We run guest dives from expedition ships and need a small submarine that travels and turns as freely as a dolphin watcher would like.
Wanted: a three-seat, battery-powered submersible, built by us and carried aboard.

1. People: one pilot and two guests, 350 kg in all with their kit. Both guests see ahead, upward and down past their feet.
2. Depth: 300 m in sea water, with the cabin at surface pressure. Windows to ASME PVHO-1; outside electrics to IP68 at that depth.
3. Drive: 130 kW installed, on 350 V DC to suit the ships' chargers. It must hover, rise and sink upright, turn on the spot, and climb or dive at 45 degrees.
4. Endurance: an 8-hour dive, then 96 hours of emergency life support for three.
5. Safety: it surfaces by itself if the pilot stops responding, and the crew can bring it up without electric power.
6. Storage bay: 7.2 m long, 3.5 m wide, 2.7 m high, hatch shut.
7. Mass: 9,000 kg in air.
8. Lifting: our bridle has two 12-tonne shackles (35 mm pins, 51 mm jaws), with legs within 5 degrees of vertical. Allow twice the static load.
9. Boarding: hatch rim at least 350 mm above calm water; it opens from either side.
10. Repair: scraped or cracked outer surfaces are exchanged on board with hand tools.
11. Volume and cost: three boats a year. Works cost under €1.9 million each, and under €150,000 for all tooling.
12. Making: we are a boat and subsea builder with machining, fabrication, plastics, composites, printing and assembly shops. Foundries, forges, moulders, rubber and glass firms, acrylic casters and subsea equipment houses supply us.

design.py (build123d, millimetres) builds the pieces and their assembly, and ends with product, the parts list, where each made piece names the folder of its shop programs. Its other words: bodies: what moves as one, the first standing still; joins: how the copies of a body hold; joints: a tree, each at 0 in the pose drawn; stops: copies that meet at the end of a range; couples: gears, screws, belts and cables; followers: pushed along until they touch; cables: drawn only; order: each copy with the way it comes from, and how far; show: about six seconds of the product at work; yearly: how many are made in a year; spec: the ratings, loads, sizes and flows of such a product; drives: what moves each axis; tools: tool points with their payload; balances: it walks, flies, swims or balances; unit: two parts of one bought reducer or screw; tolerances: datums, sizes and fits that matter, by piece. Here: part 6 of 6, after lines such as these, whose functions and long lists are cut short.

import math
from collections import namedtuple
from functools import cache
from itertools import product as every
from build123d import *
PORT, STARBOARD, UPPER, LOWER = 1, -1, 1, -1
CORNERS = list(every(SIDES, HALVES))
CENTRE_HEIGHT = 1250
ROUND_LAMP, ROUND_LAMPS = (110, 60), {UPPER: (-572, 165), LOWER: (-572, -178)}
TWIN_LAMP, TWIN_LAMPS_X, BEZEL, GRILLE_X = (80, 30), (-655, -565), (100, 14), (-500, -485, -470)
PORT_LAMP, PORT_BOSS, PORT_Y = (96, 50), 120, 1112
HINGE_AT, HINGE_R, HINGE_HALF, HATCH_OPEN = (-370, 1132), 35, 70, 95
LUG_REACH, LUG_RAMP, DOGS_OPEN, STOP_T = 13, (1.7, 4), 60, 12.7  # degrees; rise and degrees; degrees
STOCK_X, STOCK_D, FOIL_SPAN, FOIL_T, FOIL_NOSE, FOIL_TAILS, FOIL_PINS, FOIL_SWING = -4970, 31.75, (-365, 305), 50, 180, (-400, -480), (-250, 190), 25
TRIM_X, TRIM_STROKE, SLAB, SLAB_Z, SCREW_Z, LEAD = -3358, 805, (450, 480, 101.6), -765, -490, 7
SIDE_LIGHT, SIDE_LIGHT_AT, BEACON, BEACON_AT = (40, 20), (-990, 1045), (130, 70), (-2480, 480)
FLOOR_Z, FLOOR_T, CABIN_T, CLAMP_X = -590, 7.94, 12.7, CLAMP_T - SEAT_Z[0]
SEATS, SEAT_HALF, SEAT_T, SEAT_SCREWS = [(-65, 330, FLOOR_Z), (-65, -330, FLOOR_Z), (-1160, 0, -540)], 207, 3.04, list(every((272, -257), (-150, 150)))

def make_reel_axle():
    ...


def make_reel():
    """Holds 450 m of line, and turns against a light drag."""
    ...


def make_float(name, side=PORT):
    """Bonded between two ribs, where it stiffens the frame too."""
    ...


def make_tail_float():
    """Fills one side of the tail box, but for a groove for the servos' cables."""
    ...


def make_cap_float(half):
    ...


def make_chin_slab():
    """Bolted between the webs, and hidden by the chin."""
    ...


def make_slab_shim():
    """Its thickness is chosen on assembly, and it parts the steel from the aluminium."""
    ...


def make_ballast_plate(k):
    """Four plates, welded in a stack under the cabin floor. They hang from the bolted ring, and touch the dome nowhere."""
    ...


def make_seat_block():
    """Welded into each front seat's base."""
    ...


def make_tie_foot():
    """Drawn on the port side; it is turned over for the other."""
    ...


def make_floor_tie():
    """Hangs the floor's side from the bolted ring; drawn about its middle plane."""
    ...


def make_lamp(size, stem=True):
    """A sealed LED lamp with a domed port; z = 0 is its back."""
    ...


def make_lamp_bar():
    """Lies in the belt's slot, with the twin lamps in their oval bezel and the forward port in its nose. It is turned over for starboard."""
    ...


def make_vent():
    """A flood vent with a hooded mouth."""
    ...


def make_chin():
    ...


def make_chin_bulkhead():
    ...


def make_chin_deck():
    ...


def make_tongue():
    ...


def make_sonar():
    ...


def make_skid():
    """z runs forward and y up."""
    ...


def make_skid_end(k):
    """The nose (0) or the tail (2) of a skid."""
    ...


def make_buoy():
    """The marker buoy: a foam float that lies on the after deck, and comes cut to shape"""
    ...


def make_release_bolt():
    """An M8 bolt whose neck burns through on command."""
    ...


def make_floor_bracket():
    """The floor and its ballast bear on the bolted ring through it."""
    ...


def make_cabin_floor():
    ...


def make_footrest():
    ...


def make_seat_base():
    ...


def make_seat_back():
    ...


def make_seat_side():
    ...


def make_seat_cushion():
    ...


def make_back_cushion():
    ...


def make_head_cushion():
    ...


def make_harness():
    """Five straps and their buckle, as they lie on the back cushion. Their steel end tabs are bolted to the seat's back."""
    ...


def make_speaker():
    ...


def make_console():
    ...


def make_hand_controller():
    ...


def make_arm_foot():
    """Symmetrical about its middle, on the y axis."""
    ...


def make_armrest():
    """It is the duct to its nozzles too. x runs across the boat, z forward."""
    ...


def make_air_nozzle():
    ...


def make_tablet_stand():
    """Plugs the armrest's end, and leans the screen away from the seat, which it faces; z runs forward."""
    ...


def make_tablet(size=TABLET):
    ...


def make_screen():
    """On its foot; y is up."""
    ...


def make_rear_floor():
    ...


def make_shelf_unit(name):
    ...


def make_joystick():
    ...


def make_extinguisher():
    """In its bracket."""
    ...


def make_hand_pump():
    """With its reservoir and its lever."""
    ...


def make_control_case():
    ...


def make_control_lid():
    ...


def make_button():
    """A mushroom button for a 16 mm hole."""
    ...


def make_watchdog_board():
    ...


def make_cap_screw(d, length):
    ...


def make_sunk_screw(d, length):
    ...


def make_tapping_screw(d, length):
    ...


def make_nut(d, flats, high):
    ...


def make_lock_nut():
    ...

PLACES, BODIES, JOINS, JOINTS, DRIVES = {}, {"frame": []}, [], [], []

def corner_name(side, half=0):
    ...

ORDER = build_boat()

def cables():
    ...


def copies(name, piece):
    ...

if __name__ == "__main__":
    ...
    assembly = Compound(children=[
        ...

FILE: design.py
        *copies("Stern float starboard", make_float("Stern", STARBOARD)),  # Stern float starboard
        *copies("Top float", make_float("Top")),  # Top float
        *copies("Keel float", make_float("Keel")),  # Keel float
        *copies("Tail float", make_tail_float()),  # Tail float
        *copies("Upper cap float", make_cap_float(UPPER)),  # Upper cap float
        *copies("Lower cap float", make_cap_float(LOWER)),  # Lower cap float
        *copies("Chin slab", make_chin_slab()),  # Chin slab
        *copies("Slab shim", make_slab_shim()),  # Slab shim
        *copies("Ballast plate 1", make_ballast_plate(0)),  # Ballast plate 1
        *copies("Ballast plate 2", make_ballast_plate(1)),  # Ballast plate 2
        *copies("Ballast plate 3", make_ballast_plate(2)),  # Ballast plate 3
        *copies("Ballast plate 4", make_ballast_plate(3)),  # Ballast plate 4
        *copies("Line reel", make_reel()),  # Line reel
        *copies("Reel axle", make_reel_axle()),  # Reel axle
        *copies("Round lamp", make_lamp(ROUND_LAMP)),  # Round lamp
        *copies("Twin lamp", make_lamp(TWIN_LAMP, False)),  # Twin lamp
        *copies("Forward lamp", make_lamp(PORT_LAMP, False)),  # Forward lamp
        *copies("Side light", make_lamp(SIDE_LIGHT, False)),  # Side light
        *copies("Beacon", make_lamp(BEACON, False)),  # Beacon
        *copies("Nut M16", make_nut(16, 24, 14.8)),  # Nut M16
        *copies("Lock nut M8", make_lock_nut()),  # Lock nut M8
        *copies("Lamp bar", make_lamp_bar()),  # Lamp bar
        *copies("Vent", make_vent()),  # Vent
        *copies("Tongue", make_tongue()),  # Tongue
        *copies("Marker buoy", make_buoy()),  # Marker buoy
        *copies("Chin", make_chin()),  # Chin
        *copies("Chin bulkhead", make_chin_bulkhead()),  # Chin bulkhead
        *copies("Chin deck", make_chin_deck()),  # Chin deck
        *copies("Sonar", make_sonar()),  # Sonar
        *copies("Skid", make_skid()),  # Skid
        *copies("Skid nose", make_skid_end(0)),  # Skid nose
        *copies("Skid tail", make_skid_end(2)),  # Skid tail
        *copies("Release bolt", make_release_bolt()),  # Release bolt
        *copies("Floor bracket", make_floor_bracket()),  # Floor bracket
        *copies("Tie foot", make_tie_foot()),  # Tie foot
        *copies("Floor tie", make_floor_tie()),  # Floor tie
        *copies("Cabin floor", make_cabin_floor()),  # Cabin floor
        *copies("Footrest", make_footrest()),  # Footrest
        *copies("Rear floor", make_rear_floor()),  # Rear floor
        *copies("Seat base", make_seat_base()),  # Seat base
        *copies("Seat back", make_seat_back()),  # Seat back
        *copies("Seat side", make_seat_side()),  # Seat side
        *copies("Seat block", make_seat_block()),  # Seat block
        *copies("Seat cushion", make_seat_cushion()),  # Seat cushion
        *copies("Back cushion", make_back_cushion()),  # Back cushion
        *copies("Head cushion", make_head_cushion()),  # Head cushion
        *copies("Harness", make_harness()),  # Harness
        *copies("Speaker", make_speaker()),  # Speaker
        *copies("Console", make_console()),  # Console
        *copies("Hand controller", make_hand_controller()),  # Hand controller
        *copies("Armrest foot", make_arm_foot()),  # Armrest foot
        *copies("Armrest", make_armrest()),  # Armrest
        *copies("Tablet stand", make_tablet_stand()),  # Tablet stand
        *copies("Air nozzle", make_air_nozzle()),  # Air nozzle
        *copies("Tablet", make_tablet()),  # Tablet
        *copies("Screen", make_screen()),  # Screen
        *copies("Scrubber", make_shelf_unit("Scrubber")),  # Scrubber
        *copies("Main controller", make_shelf_unit("Main controller")),  # Main controller
        *copies("Backup controller", make_shelf_unit("Backup controller")),  # Backup controller
        *copies("Air conditioner", make_shelf_unit("Air conditioner")),  # Air conditioner
        *copies("Emergency battery", make_shelf_unit("Emergency battery")),  # Emergency battery
        *copies("Radio", make_shelf_unit("Radio")),  # Radio
        *copies("Breathing sets", make_shelf_unit("Breathing sets")),  # Breathing sets
        *copies("Joystick", make_joystick()),  # Joystick
        *copies("Extinguisher", make_extinguisher()),  # Extinguisher
        *copies("Hand pump", make_hand_pump()),  # Hand pump
        *copies("Control case", make_control_case()),  # Control case
        *copies("Control lid", make_control_lid()),  # Control lid
        *copies("Stop button", make_button()),  # Stop button
        *copies("Dead-man button", make_button()),  # Dead-man button
        *copies("Buoy switch", make_button()),  # Buoy switch
        *copies("Watchdog board", make_watchdog_board()),  # Watchdog board
        *copies("Cap screw M6x12", make_cap_screw(6, 12)),  # Cap screw M6x12
        *copies("Tapping screw 2.9x9.5", make_tapping_screw(2.9, 9.5)),  # Tapping screw 2.9x9.5
        *copies("Tapping screw 3.5x13", make_tapping_screw(3.5, 13)),  # Tapping screw 3.5x13
        *copies("Cap screw M8x16", make_cap_screw(8, 16)),  # Cap screw M8x16
        *copies("Cap screw M8x12", make_cap_screw(8, 12)),  # Cap screw M8x12
        *copies("Cap screw M12x200", make_cap_screw(12, 200)),  # Cap screw M12x200
        *copies("Cap screw M10x25", make_cap_screw(10, 25)),  # Cap screw M10x25
        *copies("Cap screw M6x30", make_cap_screw(6, 30)),  # Cap screw M6x30
        *copies("Cap screw M16x90", make_cap_screw(16, 90)),  # Cap screw M16x90
        *copies("Cap screw M10x30", make_cap_screw(10, 30)),  # Cap screw M10x30
        *copies("Cap screw M8x25", make_cap_screw(8, 25)),  # Cap screw M8x25
        *copies("Sunk screw M8x65", make_sunk_screw(8, 65)),  # Sunk screw M8x65
        *copies("Cap screw M8x30", make_cap_screw(8, 30)),  # Cap screw M8x30
        *copies("Cap screw M6x25", make_cap_screw(6, 25)),  # Cap screw M6x25
        *copies("Cap screw M10x10", make_cap_screw(10, 10)),  # Cap screw M10x10
        *copies("Cap screw M8x20", make_cap_screw(8, 20)),  # Cap screw M8x20
        *copies("Cap screw M10x40", make_cap_screw(10, 40)),  # Cap screw M10x40
        *copies("Cap screw M16x40", make_cap_screw(16, 40)),  # Cap screw M16x40
        *copies("Cap screw M16x50", make_cap_screw(16, 50)),  # Cap screw M16x50
        *copies("Cap screw M16x45", make_cap_screw(16, 45)),  # Cap screw M16x45
        *copies("Cap screw M5x16", make_cap_screw(5, 16)),  # Cap screw M5x16
        *copies("Cap screw M5x25", make_cap_screw(5, 25)),  # Cap screw M5x25
        *copies("Sunk screw M5x25", make_sunk_screw(5, 25)),  # Sunk screw M5x25
        *copies("Cap screw M5x20", make_cap_screw(5, 20)),  # Cap screw M5x20
        *copies("Sunk screw M10x16", make_sunk_screw(10, 16)),  # Sunk screw M10x16
        *copies("Cap screw M8x35", make_cap_screw(8, 35)),  # Cap screw M8x35
        *copies("Cap screw M12x40", make_cap_screw(12, 40)),  # Cap screw M12x40
        *copies("Sunk screw M6x40", make_sunk_screw(6, 40)),  # Sunk screw M6x40
        *copies("Dark sunk screw M6x40", make_sunk_screw(6, 40)),  # Dark sunk screw M6x40
        *copies("Sunk screw M6x25", make_sunk_screw(6, 25)),  # Sunk screw M6x25
        *copies("Sunk screw M6x20", make_sunk_screw(6, 20)),  # Sunk screw M6x20
        *copies("Cap screw M6x65", make_cap_screw(6, 65)),  # Cap screw M6x65
        *copies("Cap screw M12x35", make_cap_screw(12, 35)),  # Cap screw M12x35
        *copies("Cap screw M10x200", make_cap_screw(10, 200)),  # Cap screw M10x200
        *copies("Sunk screw M8x25", make_sunk_screw(8, 25)),  # Sunk screw M8x25
        *copies("Tapping screw 6.3x25", make_tapping_screw(6.3, 25)),  # Tapping screw 6.3x25
        *copies("Sunk screw M8x60", make_sunk_screw(8, 60)),  # Sunk screw M8x60
        *copies("Sunk screw M8x40", make_sunk_screw(8, 40)),  # Sunk screw M8x40
    ])

STAINLESS, STEEL, ALUMINIUM, SHEET_ALUMINIUM = "stainless steel 316", "structural steel S355", "aluminium 6061-T6", "aluminium 5052-H32"
SILVER, BLACK, DARK, GREY = "#b9bbbe paint", "#1b1b1d paint", "#38393c paint", "#6d6f72 paint"
PIECES = {
    "Upper flank port": {"folder": "upper_flank_port", "material": "ASA", "finish": SILVER},
    "Lower flank port": {"folder": "lower_flank_port", "material": "ASA", "finish": SILVER},
    "Belly cover port": {"folder": "belly_cover_port", "material": "ASA", "finish": SILVER},
    "Upper tail port": {"folder": "upper_tail_port", "material": "ASA", "finish": SILVER},
    "Lower tail port": {"folder": "lower_tail_port", "material": "ASA", "finish": SILVER},
    "Upper cheek port": {"folder": "upper_cheek_port", "material": "ASA", "finish": SILVER},
    "Lower cheek port": {"folder": "lower_cheek_port", "material": "ASA", "finish": SILVER},
    "Lamp panel port": {"folder": "lamp_panel_port", "material": "ASA", "finish": SILVER},
    "Throat port": {"folder": "throat_port", "material": "ASA", "finish": BLACK},
    "Upper flank starboard": {"folder": "upper_flank_starboard", "material": "ASA", "finish": SILVER},
    "Lower flank starboard": {"folder": "lower_flank_starboard", "material": "ASA", "finish": SILVER},
    "Belly cover starboard": {"folder": "belly_cover_starboard", "material": "ASA", "finish": SILVER},
    "Upper tail starboard": {"folder": "upper_tail_starboard", "material": "ASA", "finish": SILVER},
    "Lower tail starboard": {"folder": "lower_tail_starboard", "material": "ASA", "finish": SILVER},
    "Upper cheek starboard": {"folder": "upper_cheek_starboard", "material": "ASA", "finish": SILVER},
    "Lower cheek starboard": {"folder": "lower_cheek_starboard", "material": "ASA", "finish": SILVER},
    "Lamp panel starboard": {"folder": "lamp_panel_starboard", "material": "ASA", "finish": SILVER},
    "Throat starboard": {"folder": "throat_starboard", "material": "ASA", "finish": BLACK},
    "Hatch deck": {"folder": "hatch_deck", "material": "ASA", "finish": SILVER},
    "Service cover": {"folder": "service_cover", "material": "ASA", "finish": DARK},
    "After deck": {"folder": "after_deck", "material": "ASA", "finish": DARK},
    "Upper stern cap": {"folder": "upper_stern_cap", "material": "ASA", "finish": SILVER},
    "Lower stern cap": {"folder": "lower_stern_cap", "material": "ASA", "finish": SILVER},
    "Fore keel": {"folder": "fore_keel", "material": "ASA", "finish": BLACK},
    "After keel": {"folder": "after_keel", "material": "ASA", "finish": BLACK},
    "Upper strap port": {"folder": "upper_strap_port", "material": "ASA", "finish": SILVER},
    "Upper strap starboard": {"folder": "upper_strap_starboard", "material": "ASA", "finish": SILVER},
    "Lower strap port": {"folder": "lower_strap_port", "material": "ASA", "finish": SILVER},
    "Lower strap starboard": {"folder": "lower_strap_starboard", "material": "ASA", "finish": SILVER},
    "Cowl": {"folder": "cowl", "material": "ASA", "finish": GREY},
    "Collar": {"bought": "rubber edge profile 42 x 50, joined to a ring", "finish": "black rubber", "material": "rubber EPDM", "grams": 12000},
    "Skin spacer": {"bought": "rubber spacer 25 x 20 with 6.6 bore, 70 Shore A", "finish": "black rubber", "material": "rubber EPDM", "grams": 12},
    "Upper rib 1": {"folder": "upper_rib_1", "material": ALUMINIUM, "finish": GREY},
    "Lower rib 1": {"folder": "lower_rib_1", "material": ALUMINIUM, "finish": GREY},
    "Upper rib 2": {"folder": "upper_rib_2", "material": ALUMINIUM, "finish": GREY},
    "Lower rib 2": {"folder": "lower_rib_2", "material": ALUMINIUM, "finish": GREY},
    "Upper rib 3": {"folder": "upper_rib_3", "material": ALUMINIUM, "finish": GREY},
    "Lower rib 3": {"folder": "lower_rib_3", "material": ALUMINIUM, "finish": GREY},
    "Upper rib 4": {"folder": "upper_rib_4", "material": ALUMINIUM, "finish": GREY},
    "Lower rib 4": {"folder": "lower_rib_4", "material": ALUMINIUM, "finish": GREY},
    "Upper rib 5": {"folder": "upper_rib_5", "material": ALUMINIUM, "finish": GREY},
    "Lower rib 5": {"folder": "lower_rib_5", "material": ALUMINIUM, "finish": GREY},
    "Upper rib 6": {"folder": "upper_rib_6", "material": ALUMINIUM, "finish": GREY},
    "Lower rib 6": {"folder": "lower_rib_6", "material": ALUMINIUM, "finish": GREY},
    "Stern rib": {"folder": "stern_rib", "material": ALUMINIUM, "finish": GREY},
    "Keel longeron": {"folder": "keel_longeron", "material": ALUMINIUM, "finish": GREY},
    "Belt longeron": {"folder": "belt_longeron", "material": ALUMINIUM, "finish": GREY},
    "Trim rail": {"folder": "trim_rail", "material": ALUMINIUM, "finish": "aluminium"},
    "Bow spine": {"folder": "bow_spine", "material": ALUMINIUM, "finish": GREY},
    "Waist spine": {"folder": "waist_spine", "material": ALUMINIUM, "finish": GREY},
    "Aft spine": {"folder": "aft_spine", "material": ALUMINIUM, "finish": GREY},
    "Tail spine": {"folder": "tail_spine", "material": ALUMINIUM, "finish": GREY},
    "Waist brace": {"folder": "waist_brace", "material": ALUMINIUM, "finish": GREY},
    "Deck beam 1": {"folder": "deck_beam_1", "material": ALUMINIUM, "finish": GREY},
    "Deck beam 2": {"folder": "deck_beam_2", "material": ALUMINIUM, "finish": GREY},
    "Deck beam 3": {"folder": "deck_beam_3", "material": ALUMINIUM, "finish": GREY},
    "Web": {"folder": "web", "material": ALUMINIUM, "finish": BLACK},
    "Pylon bracket": {"folder": "pylon_bracket", "material": ALUMINIUM, "finish": GREY},
    "Gusset": {"folder": "gusset", "material": ALUMINIUM, "finish": GREY},
    "Step": {"folder": "step", "material": ALUMINIUM, "finish": DARK},
    "Grab handle": {"bought": "grab handle 300, 25 mm stainless tube, with M8 threads in its feet", "finish": "stainless steel", "material": STAINLESS, "grams": 800, "threads": [{"male": False, "d": 8, "pitch": 1.25, "from": [-150, 0, 0], "to": [-150, 0, 20]}, {"male": False, "d": 8, "pitch": 1.25, "from": [150, 0, 0], "to": [150, 0, 20]}]},
    "Spider": {"folder": "spider", "material": ALUMINIUM, "finish": BLACK},
    "Fore battery deck": {"folder": "fore_battery_deck", "material": ALUMINIUM, "finish": GREY},
    "Aft battery deck": {"folder": "aft_battery_deck", "material": ALUMINIUM, "finish": GREY},
    "Latch beam": {"folder": "latch_beam", "material": ALUMINIUM, "finish": GREY},
    "Tail channel": {"folder": "tail_channel", "material": SHEET_ALUMINIUM, "finish": SILVER},
    "Tail cap": {"folder": "tail_cap", "material": "PA12", "finish": SILVER},
    "Pylon": {"folder": "pylon", "material": ALUMINIUM, "finish": GREY},
    "Pylon ear": {"folder": "pylon_ear", "material": ALUMINIUM, "finish": GREY},
    "Tank shell": {"folder": "tank_shell", "material": ALUMINIUM, "finish": GREY},
    "Tank end": {"folder": "tank_end", "material": ALUMINIUM, "finish": GREY},
    "Anode": {"bought": "zinc anode 120 x 30 with M10 stud", "finish": "zinc", "material": "zinc", "grams": 2200, "threads": [{"male": True, "d": 10, "pitch": 1.5, "from": [0, 0, 0], "to": [0, 0, -14]}]},
    "Dome": {"bought": "cast acrylic sphere window 2050 x 100 to PVHO-1", "finish": "clear", "material": "acrylic", "grams": 1215000},
    "Seat ring": {"folder": "seat_ring", "material": "cast steel", "finish": DARK},
    "Clamp segment": {"folder": "clamp_segment", "material": STAINLESS, "finish": "stainless steel"},
    "Clamp cord": {"bought": "rubber strip 23 x 30, 40 Shore A, joined to a ring", "finish": "black rubber", "material": "rubber EPDM", "grams": 3300},
    "Seat gasket": {"bought": "window gasket, neoprene on nylon cloth, 1.6 mm, cut to the cone", "finish": "black rubber", "material": "rubber", "grams": 700},
    "Dome seal": {"bought": "O-ring 1434 x 10 NBR", "finish": "black rubber", "material": "rubber NBR", "grams": 430},
    "Flange seal": {"bought": "O-ring 1370 x 10 NBR", "finish": "black rubber", "material": "rubber NBR", "grams": 410},
    "Lid seal": {"bought": "O-ring 566 x 8 NBR, 50 Shore A", "finish": "black rubber", "material": "rubber NBR", "grams": 110},
    "Hull flange": {"folder": "hull_flange", "material": "cast steel", "finish": BLACK},
    "Flange spacer": {"folder": "flange_spacer", "material": STAINLESS, "finish": "stainless steel"},
    "Upper shell": {"folder": "upper_shell", "material": STEEL, "finish": BLACK},
    "Lower shell": {"folder": "lower_shell", "material": STEEL, "finish": BLACK},
    "Hull head": {"folder": "hull_head", "material": STEEL, "finish": BLACK},
    "Penetrator": {"folder": "penetrator", "material": STEEL, "finish": BLACK},
    "Trunk collar": {"folder": "trunk_collar", "material": STEEL, "finish": BLACK},
    "Saddle": {"folder": "saddle", "material": STEEL, "finish": BLACK},
    "Lifting lug": {"folder": "lifting_lug", "material": STEEL, "finish": BLACK},
    "Trunk": {"folder": "trunk", "material": STEEL, "finish": BLACK},
    "Coaming": {"folder": "coaming", "material": STAINLESS, "finish": BLACK},
    "Dog lug": {"folder": "dog_lug", "material": STAINLESS, "finish": "stainless steel"},
    "Dog stop": {"folder": "dog_stop", "material": STAINLESS, "finish": "stainless steel"},
    "Lid": {"folder": "lid", "material": "cast steel", "finish": DARK},
    "Hinge foot": {"bought": "spring-balanced hatch hinge 280 N m with friction stay", "finish": BLACK, "material": STAINLESS, "grams": 4000},
    "Hinge leaf": {"bought": "spring-balanced hatch hinge 280 N m with friction stay", "finish": BLACK, "material": STAINLESS, "grams": 5000},
    "Spindle": {"folder": "spindle", "material": STAINLESS, "finish": "stainless steel"},
    "Handwheel": {"folder": "handwheel", "material": STAINLESS, "finish": BLACK},
    "Dogs": {"folder": "dogs", "material": STAINLESS, "finish": "stainless steel"},
    "Wheel hub": {"folder": "wheel_hub", "material": STAINLESS, "finish": "stainless steel"},
    "Spindle seal": {"bought": "ORING 20x3"},
    "Detent": {"bought": "spring plunger M12 x 22 with 8 mm ball, 50 N", "finish": "stainless steel", "material": STAINLESS, "grams": 14, "threads": [{"male": True, "d": 12, "pitch": 1.75, "from": [0, 0, 0], "to": [0, 0, 22]}]},
    "Detent ball": {"bought": "spring plunger M12 x 22 with 8 mm ball, 50 N", "finish": "stainless steel", "material": STAINLESS, "grams": 2},
    "Cabin vent": {"bought": "cabin relief and equalising valve M16, opens at 20 mbar or by hand from either side, shut by the sea", "finish": "stainless steel", "material": STAINLESS, "grams": 240, "threads": [{"male": True, "d": 16, "pitch": 2, "from": [0, 0, 0], "to": [0, 0, -18]}]},
    "Dowel 8x70": {"bought": "ISO2338 8x70", "finish": "stainless steel", "material": STAINLESS},
    "Stern housing": {"folder": "stern_housing", "material": ALUMINIUM, "finish": "black anodised aluminium"},
    "Stern cone": {"folder": "stern_cone", "material": ALUMINIUM, "finish": "black anodised aluminium"},
    "Stern bell": {"folder": "stern_bell", "material": ALUMINIUM, "finish": "black anodised aluminium"},
    "Stern end cap": {"folder": "stern_end_cap", "material": ALUMINIUM, "finish": "black anodised aluminium"},
    "Stern spinner": {"folder": "stern_spinner", "material": ALUMINIUM, "finish": "anodised aluminium"},
    "Stern shaft": {"folder": "stern_shaft", "material": STAINLESS, "finish": "stainless steel"},
    "Stern sleeve": {"folder": "stern_sleeve", "material": STAINLESS, "finish": "stainless steel"},
    "Stern retainer": {"folder": "stern_retainer", "material": STAINLESS, "finish": "stainless steel"},
    "Stern stator": {"bought": "frameless brushless motor 25 kW 350 V, 200 N m, with thermistor", "finish": "copper", "material": "electrical steel M270-35A", "grams": 24000},
    "Stern rotor": {"bought": "frameless brushless motor 25 kW 350 V, 200 N m, with thermistor", "finish": "steel", "material": "electrical steel M270-35A", "grams": 15000},
    "Stern thrust bearing inner": {"bought": "angular-contact bearing 7208", "finish": "steel", "material": "bearing steel 100Cr6", "grams": 111},
    "Stern tail bearing inner": {"bought": "BEARING 6205"},
    "Stern thrust bearing outer": {"bought": "angular-contact bearing 7208", "finish": "steel", "material": "bearing steel 100Cr6", "grams": 259},
    "Stern tail bearing outer": {"bought": "BEARING 6205"},
    "Stern key": {"bought": "parallel key DIN 6885 A 10x8x80", "finish": "stainless steel", "material": STAINLESS, "grams": 49},
    "Stern lock washer": {"bought": "wedge-lock washer pair M12", "finish": "stainless steel", "material": STAINLESS, "grams": 3},
    "Stern shaft seal": {"bought": "spring-loaded shaft seal FKM 48x65x10", "finish": "black rubber", "material": "rubber FKM", "grams": 25},
    "Stern O-ring": {"bought": "ORING 175x3"},
    "Stern bladder": {"bought": "spring-loaded rolling diaphragm NBR 127, 150 ml", "finish": "black rubber", "material": "rubber NBR", "grams": 160},
    "Tunnel housing": {"folder": "tunnel_housing", "material": ALUMINIUM, "finish": "black anodised aluminium"},
    "Tunnel cone": {"folder": "tunnel_cone", "material": ALUMINIUM, "finish": "black anodised aluminium"},
    "Tunnel bell": {"folder": "tunnel_bell", "material": ALUMINIUM, "finish": "black anodised aluminium"},
    "Tunnel end cap": {"folder": "tunnel_end_cap", "material": ALUMINIUM, "finish": "black anodised aluminium"},
    "Tunnel spinner": {"folder": "tunnel_spinner", "material": ALUMINIUM, "finish": "anodised aluminium"},
    "Tunnel shaft": {"folder": "tunnel_shaft", "material": STAINLESS, "finish": "stainless steel"},
    "Tunnel sleeve": {"folder": "tunnel_sleeve", "material": STAINLESS, "finish": "stainless steel"},
    "Tunnel retainer": {"folder": "tunnel_retainer", "material": STAINLESS, "finish": "stainless steel"},
    "Tunnel stator": {"bought": "frameless brushless motor 15 kW 350 V, 60 N m, with thermistor", "finish": "copper", "material": "electrical steel M270-35A", "grams": 5200},
    "Tunnel rotor": {"bought": "frameless brushless motor 15 kW 350 V, 60 N m, with thermistor", "finish": "steel", "material": "electrical steel M270-35A", "grams": 3000},
    "Tunnel thrust bearing inner": {"bought": "angular-contact bearing 7205", "finish": "steel", "material": "bearing steel 100Cr6", "grams": 39},
    "Tunnel tail bearing inner": {"bought": "BEARING 6204"},
    "Tunnel thrust bearing outer": {"bought": "angular-contact bearing 7205", "finish": "steel", "material": "bearing steel 100Cr6", "grams": 91},
    "Tunnel tail bearing outer": {"bought": "BEARING 6204"},
    "Tunnel key": {"bought": "parallel key DIN 6885 A 6x6x45", "finish": "stainless steel", "material": STAINLESS, "grams": 12},
    "Tunnel lock washer": {"bought": "wedge-lock washer pair M8", "finish": "stainless steel", "material": STAINLESS, "grams": 2},
    "Tunnel shaft seal": {"bought": "spring-loaded shaft seal FKM 30x47x8", "finish": "black rubber", "material": "rubber FKM", "grams": 12},
    "Tunnel O-ring": {"bought": "ORING 105x3"},
    "Tunnel bladder": {"bought": "spring-loaded rolling diaphragm NBR 102, 80 ml", "finish": "black rubber", "material": "rubber NBR", "grams": 100},
    "Resolver stator": {"bought": "frameless resolver size 15", "finish": "steel", "material": "electrical steel M270-35A", "grams": 60},
    "Resolver rotor": {"bought": "frameless resolver size 15", "finish": "steel", "material": "electrical steel M270-35A", "grams": 30},
    "Connector": {"bought": "subsea bulkhead connector M16 with keyed plug, 60 V, 2 x 50 A and 8 signal pins", "finish": "black plastic", "material": "PPSU", "grams": 120, "threads": [{"male": True, "d": 16, "pitch": 2, "from": [0, 0, 0], "to": [0, 0, -11]}]},
    "Power connector": {"bought": "subsea bulkhead connector M30x2 with keyed plug, 600 V 250 A, with signal pins", "finish": "black plastic", "material": STAINLESS, "grams": 420, "threads": [{"male": True, "d": 30, "pitch": 2, "from": [0, 0, 0], "to": [0, 0, -11]}]},
    "Charging socket": {"bought": "subsea charging socket M30x2 with pressure cap, 600 V 63 A", "finish": "black plastic", "material": STAINLESS, "grams": 420, "threads": [{"male": True, "d": 30, "pitch": 2, "from": [0, 0, 0], "to": [0, 0, -11]}]},
    "Propeller port": {"folder": "propeller_port", "material": "phosphor bronze", "finish": DARK},
    "Propeller starboard": {"folder": "propeller_starboard", "material": "phosphor bronze", "finish": DARK},
    "Tunnel propeller": {"folder": "tunnel_propeller", "material": "phosphor bronze", "finish": DARK},
    "Upper liner port": {"folder": "upper_liner_port", "material": "PA12", "finish": BLACK},
    "Upper lamp well port": {"folder": "upper_lamp_well_port", "material": "PA12", "finish": SILVER},
    "Pod 1 upper port": {"folder": "pod_1_upper_port", "material": "PA12", "finish": SILVER},
    "Pod 2 upper port": {"folder": "pod_2_upper_port", "material": "PA12", "finish": SILVER},
    "Pod 3 upper port": {"folder": "pod_3_upper_port", "material": "PA12", "finish": SILVER},
    "Pod 4 upper port": {"folder": "pod_4_upper_port", "material": "PA12", "finish": SILVER},
    "Lower liner port": {"folder": "lower_liner_port", "material": "PA12", "finish": BLACK},
    "Lower lamp well port": {"folder": "lower_lamp_well_port", "material": "PA12", "finish": SILVER},
    "Pod 1 lower port": {"folder": "pod_1_lower_port", "material": "PA12", "finish": SILVER},
    "Pod 2 lower port": {"folder": "pod_2_lower_port", "material": "PA12", "finish": SILVER},
    "Pod 3 lower port": {"folder": "pod_3_lower_port", "material": "PA12", "finish": SILVER},
    "Pod 4 lower port": {"folder": "pod_4_lower_port", "material": "PA12", "finish": SILVER},
    "Hatch fairing port": {"folder": "hatch_fairing_port", "material": "PA12", "finish": SILVER},
    "Fore strip port": {"folder": "fore_strip_port", "material": "rubber EPDM", "finish": "black rubber"},
    "Aft strip port": {"folder": "aft_strip_port", "material": "rubber EPDM", "finish": "black rubber"},
    "Shelf port": {"folder": "shelf_port", "material": STEEL, "finish": BLACK},
    "Upper liner starboard": {"folder": "upper_liner_starboard", "material": "PA12", "finish": BLACK},
    "Upper lamp well starboard": {"folder": "upper_lamp_well_starboard", "material": "PA12", "finish": SILVER},
    "Pod 1 upper starboard": {"folder": "pod_1_upper_starboard", "material": "PA12", "finish": SILVER},
    "Pod 2 upper starboard": {"folder": "pod_2_upper_starboard", "material": "PA12", "finish": SILVER},
    "Pod 3 upper starboard": {"folder": "pod_3_upper_starboard", "material": "PA12", "finish": SILVER},
    "Pod 4 upper starboard": {"folder": "pod_4_upper_starboard", "material": "PA12", "finish": SILVER},
    "Lower liner starboard": {"folder": "lower_liner_starboard", "material": "PA12", "finish": BLACK},
    "Lower lamp well starboard": {"folder": "lower_lamp_well_starboard", "material": "PA12", "finish": SILVER},
    "Pod 1 lower starboard": {"folder": "pod_1_lower_starboard", "material": "PA12", "finish": SILVER},
    "Pod 2 lower starboard": {"folder": "pod_2_lower_starboard", "material": "PA12", "finish": SILVER},
    "Pod 3 lower starboard": {"folder": "pod_3_lower_starboard", "material": "PA12", "finish": SILVER},
    "Pod 4 lower starboard": {"folder": "pod_4_lower_starboard", "material": "PA12", "finish": SILVER},
    "Hatch fairing starboard": {"folder": "hatch_fairing_starboard", "material": "PA12", "finish": SILVER},
    "Fore strip starboard": {"folder": "fore_strip_starboard", "material": "rubber EPDM", "finish": "black rubber"},
    "Aft strip starboard": {"folder": "aft_strip_starboard", "material": "rubber EPDM", "finish": "black rubber"},
    "Shelf starboard": {"folder": "shelf_starboard", "material": STEEL, "finish": BLACK},
    "Pod tail": {"folder": "pod_tail", "material": "PA12", "finish": SILVER},
    "Duct": {"folder": "duct", "material": "aluminium A356", "finish": SILVER},
    "Hub ring": {"folder": "hub_ring", "material": ALUMINIUM, "finish": SILVER},
    "Duct strut": {"folder": "duct_strut", "material": ALUMINIUM, "finish": SILVER},
    "Foil": {"folder": "foil", "material": "aluminium A356", "finish": SILVER},
    "Winglet": {"folder": "winglet", "material": "aluminium A356", "finish": SILVER},
    "Foil stock": {"folder": "foil_stock", "material": STAINLESS, "finish": "stainless steel"},
    "Foil bush": {"folder": "foil_bush", "material": "phenolic laminate", "finish": "black plastic"},
    "Bush chock": {"bought": "epoxy chocking resin", "finish": "grey plastic", "material": "resin", "grams": 20},
    "Foil stub": {"folder": "foil_stub", "material": "PA12", "finish": SILVER},
    "Dowel 10x45": {"bought": "ISO2338 10x45", "finish": "stainless steel", "material": STAINLESS},
    "Foil servo": {"bought": "oil-filled rotary servo actuator 48 V 300 N m, strain wave reducer 100:1, brake, absolute encoder", "finish": "black anodised aluminium", "material": ALUMINIUM, "grams": 4800},
    "Foil servo output": {"bought": "oil-filled rotary servo actuator 48 V 300 N m, strain wave reducer 100:1, brake, absolute encoder", "finish": "stainless steel", "material": STAINLESS, "grams": 900},
    "Lower slab": {"folder": "lower_slab", "material": STEEL, "finish": GREY},
    "Upper slab": {"folder": "upper_slab", "material": STEEL, "finish": GREY},
    "Nut bracket": {"folder": "nut_bracket", "material": STEEL, "finish": GREY},
    "Slide": {"folder": "slide", "material": "acetal (POM)", "finish": "white plastic"},
    "End plate": {"folder": "end_plate", "material": ALUMINIUM, "finish": GREY},
    "Screw bush": {"folder": "screw_bush", "material": "phosphor bronze", "finish": "bronze"},
    "Lead screw": {"bought": "trapezoidal lead screw Tr40x7 x 2170 with flanged nut", "finish": "stainless steel", "material": STAINLESS, "grams": 18000},
    "Lead nut": {"bought": "trapezoidal lead screw Tr40x7 x 2170 with flanged nut", "finish": "bronze", "material": "phosphor bronze", "grams": 1700},
    "Trim motor": {"bought": "oil-filled gear motor 48 V 1.5 kW, 15 N m at 860 rpm, with brake and encoder", "finish": "black anodised aluminium", "material": ALUMINIUM, "grams": 9000},
    "Trim motor output": {"bought": "oil-filled gear motor 48 V 1.5 kW, 15 N m at 860 rpm, with brake and encoder", "finish": "stainless steel", "material": STAINLESS, "grams": 400},
    "Limit switch": {"bought": "inductive proximity switch M18x1 24 V, range 15 mm, pressure-proof, with lock nut", "finish": "stainless steel", "material": STAINLESS, "grams": 110, "threads": [{"male": True, "d": 18, "pitch": 1, "from": [0, 0, 0], "to": [0, 0, -26.88]}]},
    "Rubber buffer": {"bought": "rubber buffer 50 x 20 with M10 stud", "finish": "black rubber", "material": "rubber EPDM", "grams": 85, "threads": [{"male": True, "d": 10, "pitch": 1.5, "from": [0, 0, 0], "to": [0, 0, -14]}]},
    "Drop weight": {"folder": "drop_weight", "material": STEEL, "finish": BLACK},
    "Drop lug": {"folder": "drop_lug", "material": STEEL, "finish": BLACK},
    "Drop guide": {"folder": "drop_guide", "material": STAINLESS, "finish": "stainless steel"},
    "Latch cylinder": {"bought": "hydraulic latch cylinder 40 x 25, spring-extended, pressure-balanced", "finish": "stainless steel", "material": STAINLESS, "grams": 3200},
    "Latch rod": {"bought": "hydraulic latch cylinder 40 x 25, spring-extended, pressure-balanced", "finish": "stainless steel", "material": STAINLESS, "grams": 380},
    "Battery base": {"folder": "battery_base", "material": SHEET_ALUMINIUM, "finish": GREY},
    "Battery rim": {"folder": "battery_rim", "material": SHEET_ALUMINIUM, "finish": GREY},
    "Battery lid": {"folder": "battery_lid", "material": SHEET_ALUMINIUM, "finish": GREY},
    "Battery wall": {"folder": "battery_wall", "material": SHEET_ALUMINIUM, "finish": GREY},
    "Battery gasket": {"folder": "battery_gasket", "material": "rubber NBR", "finish": "black rubber"},
    "Cell stack": {"bought": "lithium-ion module 175 V 10.3 kWh with protection, fuse and thermistors", "finish": "blue plastic", "material": ALUMINIUM, "grams": 80000},
    "Compensator": {"bought": "oil compensator 0.8 l with relief valve, M16", "finish": "black plastic", "material": "PVC", "grams": 700, "threads": [{"male": True, "d": 16, "pitch": 2, "from": [0, 0, 0], "to": [0, 0, -12]}]},
    "Bottle rack": {"folder": "bottle_rack", "material": SHEET_ALUMINIUM, "finish": GREY},
    "Air bottle": {"bought": "carbon-wrapped air cylinder 50 l 200 bar with valve, full", "finish": "grey paint", "material": ALUMINIUM, "grams": 40000, "threads": [{"male": False, "d": 16, "pitch": 2, "from": [0, 0, 725], "to": [0, 0, 708]}]},
    "Oxygen bottle": {"bought": "carbon-wrapped oxygen cylinder 20 l 200 bar with valve, full", "finish": "white paint", "material": ALUMINIUM, "grams": 18000, "threads": [{"male": False, "d": 16, "pitch": 2, "from": [0, 0, 500], "to": [0, 0, 483]}]},
    "Air bottle strap": {"bought": "lined T-bolt clamp 229", "finish": "stainless steel", "material": STAINLESS, "grams": 330},
    "Oxygen bottle strap": {"bought": "lined T-bolt clamp 171", "finish": "stainless steel", "material": STAINLESS, "grams": 260},
    "Air rack liner": {"bought": "rubber edge channel 9 x 11, for a 229 cylinder", "finish": "black rubber", "material": "rubber EPDM", "grams": 70},
    "Air reducer": {"bought": "air reducer M16, 200 bar to 10 bar over the sea, with filling port and relief valve", "finish": "stainless steel", "material": STAINLESS, "grams": 650, "threads": [{"male": True, "d": 16, "pitch": 2, "from": [0, 0, 0], "to": [0, 0, -14]}]},
    "Air filling valve": {"bought": "air filling valve M16 200 bar with check valve and cap", "finish": "stainless steel", "material": STAINLESS, "grams": 250, "threads": [{"male": True, "d": 16, "pitch": 2, "from": [0, 0, 0], "to": [0, 0, -20]}]},
    "Oxygen rack liner": {"bought": "rubber edge channel 9 x 11, for a 171 cylinder", "finish": "black rubber", "material": "rubber EPDM", "grams": 53},
    "Oxygen reducer": {"bought": "oxygen reducer M16, 200 to 7 bar, with filling port, relief valve and excess-flow valve", "finish": "stainless steel", "material": STAINLESS, "grams": 650, "threads": [{"male": True, "d": 16, "pitch": 2, "from": [0, 0, 0], "to": [0, 0, -14]}]},
    "Oxygen filling valve": {"bought": "oxygen filling valve M16 200 bar with check valve and cap", "finish": "stainless steel", "material": STAINLESS, "grams": 250, "threads": [{"male": True, "d": 16, "pitch": 2, "from": [0, 0, 0], "to": [0, 0, -20]}]},
    "Inverter": {"bought": "subsea inverter 350 V 150 A with resolver input and CAN", "finish": "black anodised aluminium", "material": ALUMINIUM, "grams": 7000},
    "Junction box": {"bought": "subsea junction box 350 V 800 A with fuses, contactors, insulation monitor, 48 V 60 A and 24 V 80 A converters", "finish": "black anodised aluminium", "material": ALUMINIUM, "grams": 26000},
    "Sea cooler": {"bought": "finned sea-water cooler 2 kW, 40 bar outside", "finish": "black anodised aluminium", "material": ALUMINIUM, "grams": 5500},
    "Ballast pump": {"bought": "ballast pump 48 V 400 W 40 bar", "finish": "black anodised aluminium", "material": STAINLESS, "grams": 5000, "threads": [{"male": True, "d": 16, "pitch": 2, "from": [0, 0, 0], "to": [0, 0, -20]}]},
    "Upper diving tank": {"folder": "upper_diving_tank", "material": "HDPE", "finish": "black plastic"},
    "Lower diving tank": {"folder": "lower_diving_tank", "material": "HDPE", "finish": "black plastic"},
    "Tank boss": {"folder": "tank_boss", "material": "HDPE", "finish": "black plastic"},
    "Tank pad": {"bought": "rubber washer 11 x 56 x 6, 50 Shore A", "finish": "black rubber", "material": "rubber EPDM", "grams": 17},
    "Valve boss": {"folder": "valve_boss", "material": "HDPE", "finish": "black plastic"},
    "Vent valve": {"bought": "solenoid vent valve M16 24 V, normally shut", "finish": "stainless steel", "material": STAINLESS, "grams": 330, "threads": [{"male": True, "d": 16, "pitch": 2, "from": [0, 0, 0], "to": [0, 0, -30]}]},
    "Blow valve": {"bought": "solenoid air valve M16 24 V 4 W 50 bar, normally shut, with 2 mm orifice and checked bypass inlet", "finish": "stainless steel", "material": STAINLESS, "grams": 330, "threads": [{"male": True, "d": 16, "pitch": 2, "from": [0, 0, 0], "to": [0, 0, -30]}]},
    "Flood valve": {"bought": "solenoid sea valve M16 24 V 40 bar, normally shut", "finish": "stainless steel", "material": STAINLESS, "grams": 330, "threads": [{"male": True, "d": 16, "pitch": 2, "from": [0, 0, 0], "to": [0, 0, -30]}]},
    "Hull valve": {"bought": "through-hull stop valve M16 200 bar with hand knob", "finish": "stainless steel", "material": STAINLESS, "grams": 250, "threads": [{"male": True, "d": 16, "pitch": 2, "from": [0, 0, 0], "to": [0, 0, -20]}]},
    "Hull union": {"bought": "through-hull pipe union M16 200 bar with bonded seal", "finish": "stainless steel", "material": STAINLESS, "grams": 130, "threads": [{"male": True, "d": 16, "pitch": 2, "from": [0, 0, 0], "to": [0, 0, -20]}]},
    "Depth sensor": {"bought": "through-hull pressure sensor M16 40 bar 24 V", "finish": "stainless steel", "material": STAINLESS, "grams": 110, "threads": [{"male": True, "d": 16, "pitch": 2, "from": [0, 0, 0], "to": [0, 0, -20]}]},
    "Transducer": {"bought": "underwater telephone transducer M16, 8 and 25 kHz", "finish": "black plastic", "material": "PPSU", "grams": 520, "threads": [{"male": True, "d": 16, "pitch": 2, "from": [0, 0, 0], "to": [0, 0, -14]}]},

    "Aerial": {"bought": "potted VHF stub aerial M16 for 300 m", "finish": "black plastic", "material": "PPSU", "grams": 180, "threads": [{"male": True, "d": 16, "pitch": 2, "from": [0, 0, 0], "to": [0, 0, -14]}]},
    "Side float port": {"bought": "buoyancy block 285 l, left, closed-cell PVC 250 kg/m3 for 300 m", "finish": "yellow plastic", "material": "PVC", "grams": 71250},
    "Quarter float port": {"bought": "buoyancy block 252 l, left, closed-cell PVC 250 kg/m3 for 300 m", "finish": "yellow plastic", "material": "PVC", "grams": 63000},
    "Stern float port": {"bought": "buoyancy block 436 l, left, closed-cell PVC 250 kg/m3 for 300 m", "finish": "yellow plastic", "material": "PVC", "grams": 109000},
    "Side float starboard": {"bought": "buoyancy block 285 l, right, closed-cell PVC 250 kg/m3 for 300 m", "finish": "yellow plastic", "material": "PVC", "grams": 71250},
    "Quarter float starboard": {"bought": "buoyancy block 252 l, right, closed-cell PVC 250 kg/m3 for 300 m", "finish": "yellow plastic", "material": "PVC", "grams": 63000},
    "Stern float starboard": {"bought": "buoyancy block 436 l, right, closed-cell PVC 250 kg/m3 for 300 m", "finish": "yellow plastic", "material": "PVC", "grams": 109000},
    "Top float": {"bought": "buoyancy block 174 l, closed-cell PVC 250 kg/m3 for 300 m", "finish": "yellow plastic", "material": "PVC", "grams": 43500},
    "Keel float": {"bought": "buoyancy block 63 l, closed-cell PVC 250 kg/m3 for 300 m", "finish": "yellow plastic", "material": "PVC", "grams": 15750},
    "Tail float": {"bought": "buoyancy block 46 l, closed-cell PVC 250 kg/m3 for 300 m", "finish": "yellow plastic", "material": "PVC", "grams": 11500},
    "Upper cap float": {"bought": "buoyancy block 33 l, closed-cell PVC 250 kg/m3 for 300 m", "finish": "yellow plastic", "material": "PVC", "grams": 8250},
    "Lower cap float": {"bought": "buoyancy block 79 l, closed-cell PVC 250 kg/m3 for 300 m", "finish": "yellow plastic", "material": "PVC", "grams": 19750},
    "Chin slab": {"folder": "chin_slab", "material": STEEL, "finish": BLACK},
    "Slab shim": {"folder": "slab_shim", "material": "acetal (POM)", "finish": "black plastic"},
    "Ballast plate 1": {"folder": "ballast_plate_1", "material": STEEL, "finish": BLACK},
    "Ballast plate 2": {"folder": "ballast_plate_2", "material": STEEL, "finish": BLACK},
    "Ballast plate 3": {"folder": "ballast_plate_3", "material": STEEL, "finish": BLACK},
    "Ballast plate 4": {"folder": "ballast_plate_4", "material": STEEL, "finish": BLACK},
    "Line reel": {"bought": "line reel with drag brake and 450 m of 3 mm polyethylene rope", "finish": "orange plastic", "material": "HDPE", "grams": 4000},
    "Reel axle": {"bought": "line reel with drag brake and 450 m of 3 mm polyethylene rope", "finish": "stainless steel", "material": STAINLESS, "grams": 640, "threads": [{"male": True, "d": 16, "pitch": 2, "from": [0, 0, 0], "to": [0, 0, -15]}]},
    "Round lamp": {"bought": "subsea LED lamp 24 V 60 W", "finish": "#e6e6e0 plastic", "material": ALUMINIUM, "grams": 900, "threads": [{"male": True, "d": 16, "pitch": 2, "from": [0, 0, 0], "to": [0, 0, -24]}]},
    "Twin lamp": {"bought": "subsea LED lamp 24 V 30 W", "finish": "#f2f0dc plastic", "material": ALUMINIUM, "grams": 300},
    "Forward lamp": {"bought": "subsea LED spot lamp 24 V 60 W", "finish": "#26282a plastic", "material": ALUMINIUM, "grams": 600},
    "Side light": {"bought": "subsea LED navigation lamp 24 V 3 W", "finish": "black plastic", "material": ALUMINIUM, "grams": 50},
    "Beacon": {"bought": "subsea strobe beacon 24 V 5 W with acoustic transponder", "finish": "#c8cacc plastic", "material": "PPSU", "grams": 900},
    "Nut M16": {"bought": "ISO4032 M16", "finish": "stainless steel", "material": STAINLESS},
    "Lock nut M8": {"bought": "ISO7040 M8", "finish": "stainless steel", "material": STAINLESS},
    "Lamp bar": {"folder": "lamp_bar", "material": "PA12", "finish": SILVER},
    "Vent": {"folder": "vent", "material": "PA12", "finish": GREY},
    "Tongue": {"folder": "tongue", "material": "PA12", "finish": BLACK},
    "Marker buoy": {"bought": "marker float, closed-cell PVC 250 kg/m3 for 300 m, skinned", "finish": GREY, "material": "PVC", "grams": 2800},
    "Chin": {"folder": "chin", "material": SHEET_ALUMINIUM, "finish": BLACK},
    "Chin bulkhead": {"folder": "chin_bulkhead", "material": SHEET_ALUMINIUM, "finish": BLACK},
    "Chin deck": {"folder": "chin_deck", "material": SHEET_ALUMINIUM, "finish": BLACK},
    "Sonar": {"bought": "imaging sonar head 24 V 15 W", "finish": "black plastic", "material": "PPSU", "grams": 800},
    "Skid": {"folder": "skid", "material": "HDPE", "finish": "black plastic"},
    "Skid nose": {"folder": "skid_nose", "material": "PA12", "finish": BLACK},
    "Skid tail": {"folder": "skid_tail", "material": "PA12", "finish": BLACK},
    "Release bolt": {"bought": "burn-wire release bolt M8 24 V", "finish": "stainless steel", "material": STAINLESS, "grams": 60, "threads": [{"male": True, "d": 8, "pitch": 1.25, "from": [0, 0, -70], "to": [0, 0, -100]}]},
    "Floor bracket": {"folder": "floor_bracket", "material": STEEL, "finish": BLACK},
    "Tie foot": {"folder": "tie_foot", "material": STEEL, "finish": BLACK},
    "Floor tie": {"folder": "floor_tie", "material": STEEL, "finish": BLACK},
    "Cabin floor": {"folder": "cabin_floor", "material": STEEL, "finish": BLACK},
    "Footrest": {"folder": "footrest", "material": "acrylic", "finish": "clear"},
    "Rear floor": {"folder": "rear_floor", "material": STEEL, "finish": BLACK},
    "Seat base": {"folder": "seat_base", "material": STEEL, "finish": DARK},
    "Seat back": {"folder": "seat_back", "material": STEEL, "finish": DARK},
    "Seat side": {"folder": "seat_side", "material": STEEL, "finish": DARK},
    "Seat block": {"folder": "seat_block", "material": STEEL, "finish": DARK},
    "Seat cushion": {"bought": "upholstered seat cushion, leather on foam", "finish": "#c9b9a4 plastic", "material": "leather", "grams": 1500},
    "Back cushion": {"bought": "upholstered back cushion, leather on foam", "finish": "#c9b9a4 plastic", "material": "leather", "grams": 1700},
    "Head cushion": {"bought": "upholstered head cushion, leather on foam", "finish": "#c9b9a4 plastic", "material": "leather", "grams": 300},
    "Harness": {"bought": "five-point harness, 46 mm webbing", "finish": "black plastic", "material": "fabric", "grams": 900},
    "Speaker": {"bought": "loudspeaker 110 mm 30 W", "finish": "#2c2c2e plastic", "material": "ABS", "grams": 450, "threads": [{"male": True, "d": 16, "pitch": 2, "from": [0, 0, 0], "to": [0, 0, -22]}]},
    "Console": {"folder": "console", "material": "PA12", "finish": BLACK},
    "Hand controller": {"bought": "hand controller with two sticks, 24 V CAN", "finish": GREY, "material": "ABS", "grams": 600},
    "Armrest foot": {"folder": "armrest_foot", "material": ALUMINIUM, "finish": BLACK},
    "Armrest": {"folder": "armrest", "material": ALUMINIUM, "finish": BLACK},
    "Tablet stand": {"folder": "tablet_stand", "material": "PA12", "finish": BLACK},
    "Air nozzle": {"bought": "eyeball air nozzle 30", "finish": "chrome", "material": ALUMINIUM, "grams": 70},
    "Tablet": {"bought": "touch display 9 inch 24 V", "finish": "#202124 plastic", "material": "ABS", "grams": 450},
    "Screen": {"bought": "touch display 13 inch 24 V on its foot", "finish": "#303134 plastic", "material": "ABS", "grams": 1300},
    "Scrubber": {"bought": "carbon dioxide scrubber 24 V 12 W with two oxygen flow meters and two O2 and CO2 monitors", "finish": DARK, "material": ALUMINIUM, "grams": 14000},
    "Main controller": {"bought": "vehicle controller 24 V CAN with compass and depth input", "finish": DARK, "material": ALUMINIUM, "grams": 2200},
    "Backup controller": {"bought": "vehicle controller 24 V CAN with compass and depth input", "finish": DARK, "material": ALUMINIUM, "grams": 2200},
    "Air conditioner": {"bought": "water-cooled air conditioner 24 V 400 W with fan and coolant pump", "finish": DARK, "material": ALUMINIUM, "grams": 12000},
    "Emergency battery": {"bought": "emergency battery 24 V 120 Ah with fuse, protection and thermistor", "finish": DARK, "material": ALUMINIUM, "grams": 26000},
    "Radio": {"bought": "VHF radio and underwater telephone 24 V 60 W", "finish": DARK, "material": ALUMINIUM, "grams": 2500},
    "Breathing sets": {"bought": "case with three closed-circuit emergency breathing sets", "finish": DARK, "material": ALUMINIUM, "grams": 4500},
    "Joystick": {"bought": "Hall joystick, three axes, 24 V CAN", "finish": "black plastic", "material": "PA6-GF30", "grams": 500, "threads": [{"male": True, "d": 16, "pitch": 2, "from": [0, 0, 0], "to": [0, 0, -12]}]},
    "Extinguisher": {"bought": "fire extinguisher 2 l in its bracket", "finish": "red paint", "material": ALUMINIUM, "grams": 3800},
    "Hand pump": {"bought": "hydraulic hand pump 100 bar with reservoir and valve", "finish": DARK, "material": ALUMINIUM, "grams": 2600},
    "Control case": {"folder": "control_case", "material": "PA12", "finish": "black plastic"},
    "Control lid": {"folder": "control_lid", "material": SHEET_ALUMINIUM, "finish": "black anodised aluminium"},
    "Stop button": {"bought": "latching stop button 16 mm, 24 V 3 A, normally closed", "finish": "red plastic", "material": "PA6", "grams": 25, "threads": [{"male": True, "d": 16, "pitch": 2, "from": [0, 0, 0], "to": [0, 0, -22]}]},
    "Dead-man button": {"bought": "push button 16 mm, 24 V 3 A, normally open", "finish": "yellow plastic", "material": "PA6", "grams": 25, "threads": [{"male": True, "d": 16, "pitch": 2, "from": [0, 0, 0], "to": [0, 0, -22]}]},
    "Buoy switch": {"bought": "push button 16 mm, 24 V 10 A, normally open, turn to unlock", "finish": "orange plastic", "material": "PA6", "grams": 25, "threads": [{"male": True, "d": 16, "pitch": 2, "from": [0, 0, 0], "to": [0, 0, -22]}]},
    "Watchdog board": {"folder": "watchdog_board", "material": "FR4", "finish": "green plastic"},
    "Cap screw M6x12": {"bought": "ISO4762 M6x12", "finish": "stainless steel", "material": STAINLESS},
    "Tapping screw 2.9x9.5": {"bought": "TAPPING 2.9x9.5", "finish": "stainless steel", "material": STAINLESS},
    "Tapping screw 3.5x13": {"bought": "TAPPING 3.5x13", "finish": "stainless steel", "material": STAINLESS},
    "Cap screw M8x16": {"bought": "ISO4762 M8x16", "finish": "stainless steel", "material": STAINLESS},
    "Cap screw M8x12": {"bought": "ISO4762 M8x12", "finish": "stainless steel", "material": STAINLESS},
    "Cap screw M12x200": {"bought": "ISO4762 M12x200", "finish": "stainless steel", "material": STAINLESS},
    "Cap screw M10x25": {"bought": "ISO4762 M10x25", "finish": "stainless steel", "material": STAINLESS},
    "Cap screw M6x30": {"bought": "ISO4762 M6x30", "finish": "stainless steel", "material": STAINLESS},
    "Cap screw M16x90": {"bought": "ISO4762 M16x90", "finish": "stainless steel", "material": STAINLESS},
    "Cap screw M10x30": {"bought": "ISO4762 M10x30", "finish": "stainless steel", "material": STAINLESS},
    "Cap screw M8x25": {"bought": "ISO4762 M8x25", "finish": "stainless steel", "material": STAINLESS},
    "Sunk screw M8x65": {"bought": "ISO10642 M8x65", "finish": "stainless steel", "material": STAINLESS},
    "Cap screw M8x30": {"bought": "ISO4762 M8x30", "finish": "stainless steel", "material": STAINLESS},
    "Cap screw M6x25": {"bought": "ISO4762 M6x25", "finish": "stainless steel", "material": STAINLESS},
    "Cap screw M10x10": {"bought": "ISO4762 M10x10", "finish": "stainless steel", "material": STAINLESS},
    "Cap screw M8x20": {"bought": "ISO4762 M8x20", "finish": "stainless steel", "material": STAINLESS},
    "Cap screw M10x40": {"bought": "ISO4762 M10x40", "finish": "stainless steel", "material": STAINLESS},
    "Cap screw M16x40": {"bought": "ISO4762 M16x40", "finish": "stainless steel", "material": STAINLESS},
    "Cap screw M16x50": {"bought": "ISO4762 M16x50", "finish": "stainless steel", "material": STAINLESS},
    "Cap screw M16x45": {"bought": "ISO4762 M16x45", "finish": "stainless steel", "material": STAINLESS},
    "Cap screw M5x16": {"bought": "ISO4762 M5x16", "finish": "stainless steel", "material": STAINLESS},
    "Cap screw M5x25": {"bought": "ISO4762 M5x25", "finish": "stainless steel", "material": STAINLESS},
    "Sunk screw M5x25": {"bought": "ISO10642 M5x25", "finish": "stainless steel", "material": STAINLESS},
    "Cap screw M5x20": {"bought": "ISO4762 M5x20", "finish": "stainless steel", "material": STAINLESS},
    "Sunk screw M10x16": {"bought": "ISO10642 M10x16", "finish": "stainless steel", "material": STAINLESS},
    "Cap screw M8x35": {"bought": "ISO4762 M8x35", "finish": "stainless steel", "material": STAINLESS},
    "Cap screw M12x40": {"bought": "ISO4762 M12x40", "finish": "stainless steel", "material": STAINLESS},
    "Sunk screw M6x40": {"bought": "ISO10642 M6x40", "finish": SILVER, "material": STAINLESS},
    "Dark sunk screw M6x40": {"bought": "ISO10642 M6x40", "finish": DARK, "material": STAINLESS},
    "Sunk screw M6x25": {"bought": "ISO10642 M6x25", "finish": "stainless steel", "material": STAINLESS},
    "Sunk screw M6x20": {"bought": "ISO10642 M6x20", "finish": "stainless steel", "material": STAINLESS},
    "Cap screw M6x65": {"bought": "ISO4762 M6x65", "finish": "stainless steel", "material": STAINLESS},
    "Cap screw M12x35": {"bought": "ISO4762 M12x35", "finish": "stainless steel", "material": STAINLESS},
    "Cap screw M10x200": {"bought": "ISO4762 M10x200", "finish": "stainless steel", "material": STAINLESS},
    "Sunk screw M8x25": {"bought": "ISO10642 M8x25", "finish": "stainless steel", "material": STAINLESS},
    "Tapping screw 6.3x25": {"bought": "TAPPING 6.3x25", "finish": "stainless steel", "material": STAINLESS},
    "Sunk screw M8x60": {"bought": "ISO10642 M8x60", "finish": "stainless steel", "material": STAINLESS},
    "Sunk screw M8x40": {"bought": "ISO10642 M8x40", "finish": "stainless steel", "material": STAINLESS},
}
PROPELLERS = [joint["name"] for joint in JOINTS if joint["name"].endswith("propeller")]


def running(turns, foils=0, roll=0, **more):
    spin = {name: 360 * turns * (-1 if "starboard" in name and "tunnel" not in name else 1) for name in PROPELLERS}
    steer = {f"{corner_name(side, half)} foil": side * foils + roll for side, half in CORNERS}
    return {**spin, **steer, **more}


product = {
    "name": "Two-person personal submarine",
    "yearly": 3,
    "pieces": PIECES,
    "bodies": BODIES,
    "joins": JOINS,
    "joints": JOINTS,
    "stops": [{"joint": "hatch", "at": HATCH_OPEN, "between": ["Hinge leaf-1", "Hinge foot-1"]},
              {"joint": "dogs", "at": 0, "between": ["Dogs-1", "Dog stop-1"]}, {"joint": "dogs", "at": DOGS_OPEN, "between": ["Dogs-1", "Dog stop-2"]},
              {"joint": "trim", "at": TRIM_STROKE, "between": ["Upper slab-1", "Rubber buffer-1"]}, {"joint": "trim", "at": -TRIM_STROKE, "between": ["Upper slab-1", "Rubber buffer-3"]}],
    "couples": [{"follows": "trim screw", "drive": "trim", "ratio": -360 / LEAD, "between": ["Lead screw-1", "Lead nut-1"], "unit": True}],
    "followers": [{"joint": "detent", "between": ["Detent ball-1", "Dogs-1"], "toward": -1}],
    "drives": DRIVES,
    "tolerances": {"together": [["Foil", "Foil stock"], ["Pylon", "Pylon bracket"]]},
    # The payload is the crew, made up to this mass with loose weights; it is shared by three seats, and listed at one point
    "tools": [{"on": "Cabin floor-1", "at": [SEATS[0][0], 0, CENTRE_HEIGHT + FLOOR_Z], "payload_kg": 350}],
    "balances": True,
    "order": ORDER,
    # Rails: 350 V, 420 A and 620 A at the drives' peak, from three batteries of two modules in series (207 A each at most), through the junction box's fuses
    #        and contactors to six inverters. The charging socket under the service cover feeds the same box.
    #        48 V, 60 A from its converter to the foil servos and their brakes, the trim motor and the ballast pump.
    #        24 V, 80 A from its converter to the cabin, radio, lamps, sonar, valves and switches, which take 52 A with everything on.
    #        The emergency battery backs the scrubber, the radio, the watchdog with its blow valves, and the buoy's release bolt, which the buoy switch fires.
    # Each thruster's cable carries three phases, the resolver and the thermistor to its own inverter; servos and trim motor have their drivers and encoders on CAN.
    # The limit switches go to the junction box's inputs, and the depth sensor to the main controller. The stop button cuts only the contactors' coils;
    # the watchdog's relay cuts them too and opens the four blow valves, whether the stop is pressed or not. Its timer shuts the valves after an hour, and leaves the contactors off.
    # The valves' leads and the bolt's only pass terminals in the junction box.
    # The 350 V rail is insulated from the frame and watched by the junction box's insulation monitor; only 24 V enters the cabin.
    # Air runs from each bottle's reducer to the blow valves of one side; opening the two air valves in the cabin blows all four tanks without power.
    # Two oxygen bottles feed the main circuit and the third the reserve, each reduced to 7 bar outside the hull. Every pipe through the hull has its stop valve in the cabin.
    # The air conditioner gives its heat to the sea cooler, and blows through the armrests.
    # Cables that share a lane or a gland are drawn as one, and their clips aren't drawn
    "cables": cables(),
    "show": [{"move": {"dogs": DOGS_OPEN}, "seconds": 0.4}, {"move": {"hatch": HATCH_OPEN}, "seconds": 0.8}, {"move": {"hatch": 0}, "seconds": 0.8}, {"move": {"dogs": 0}, "seconds": 0.4},
             {"light": True, "seconds": 0.2},
             {"move": running(2, FOIL_SWING, trim=TRIM_STROKE), "seconds": 1.3, "steady": True},
             {"move": running(4, -FOIL_SWING, trim=-TRIM_STROKE), "seconds": 1.3, "steady": True},
             {"move": running(5, 0, FOIL_SWING, trim=0), "seconds": 0.7, "steady": True},
             {"move": running(6), "seconds": 0.7, "steady": True}],
    "spec": {"size": [6500, 3090, None], "grams": 9000000, "volts": 350, "watts": 130000, "ip": 68},
}
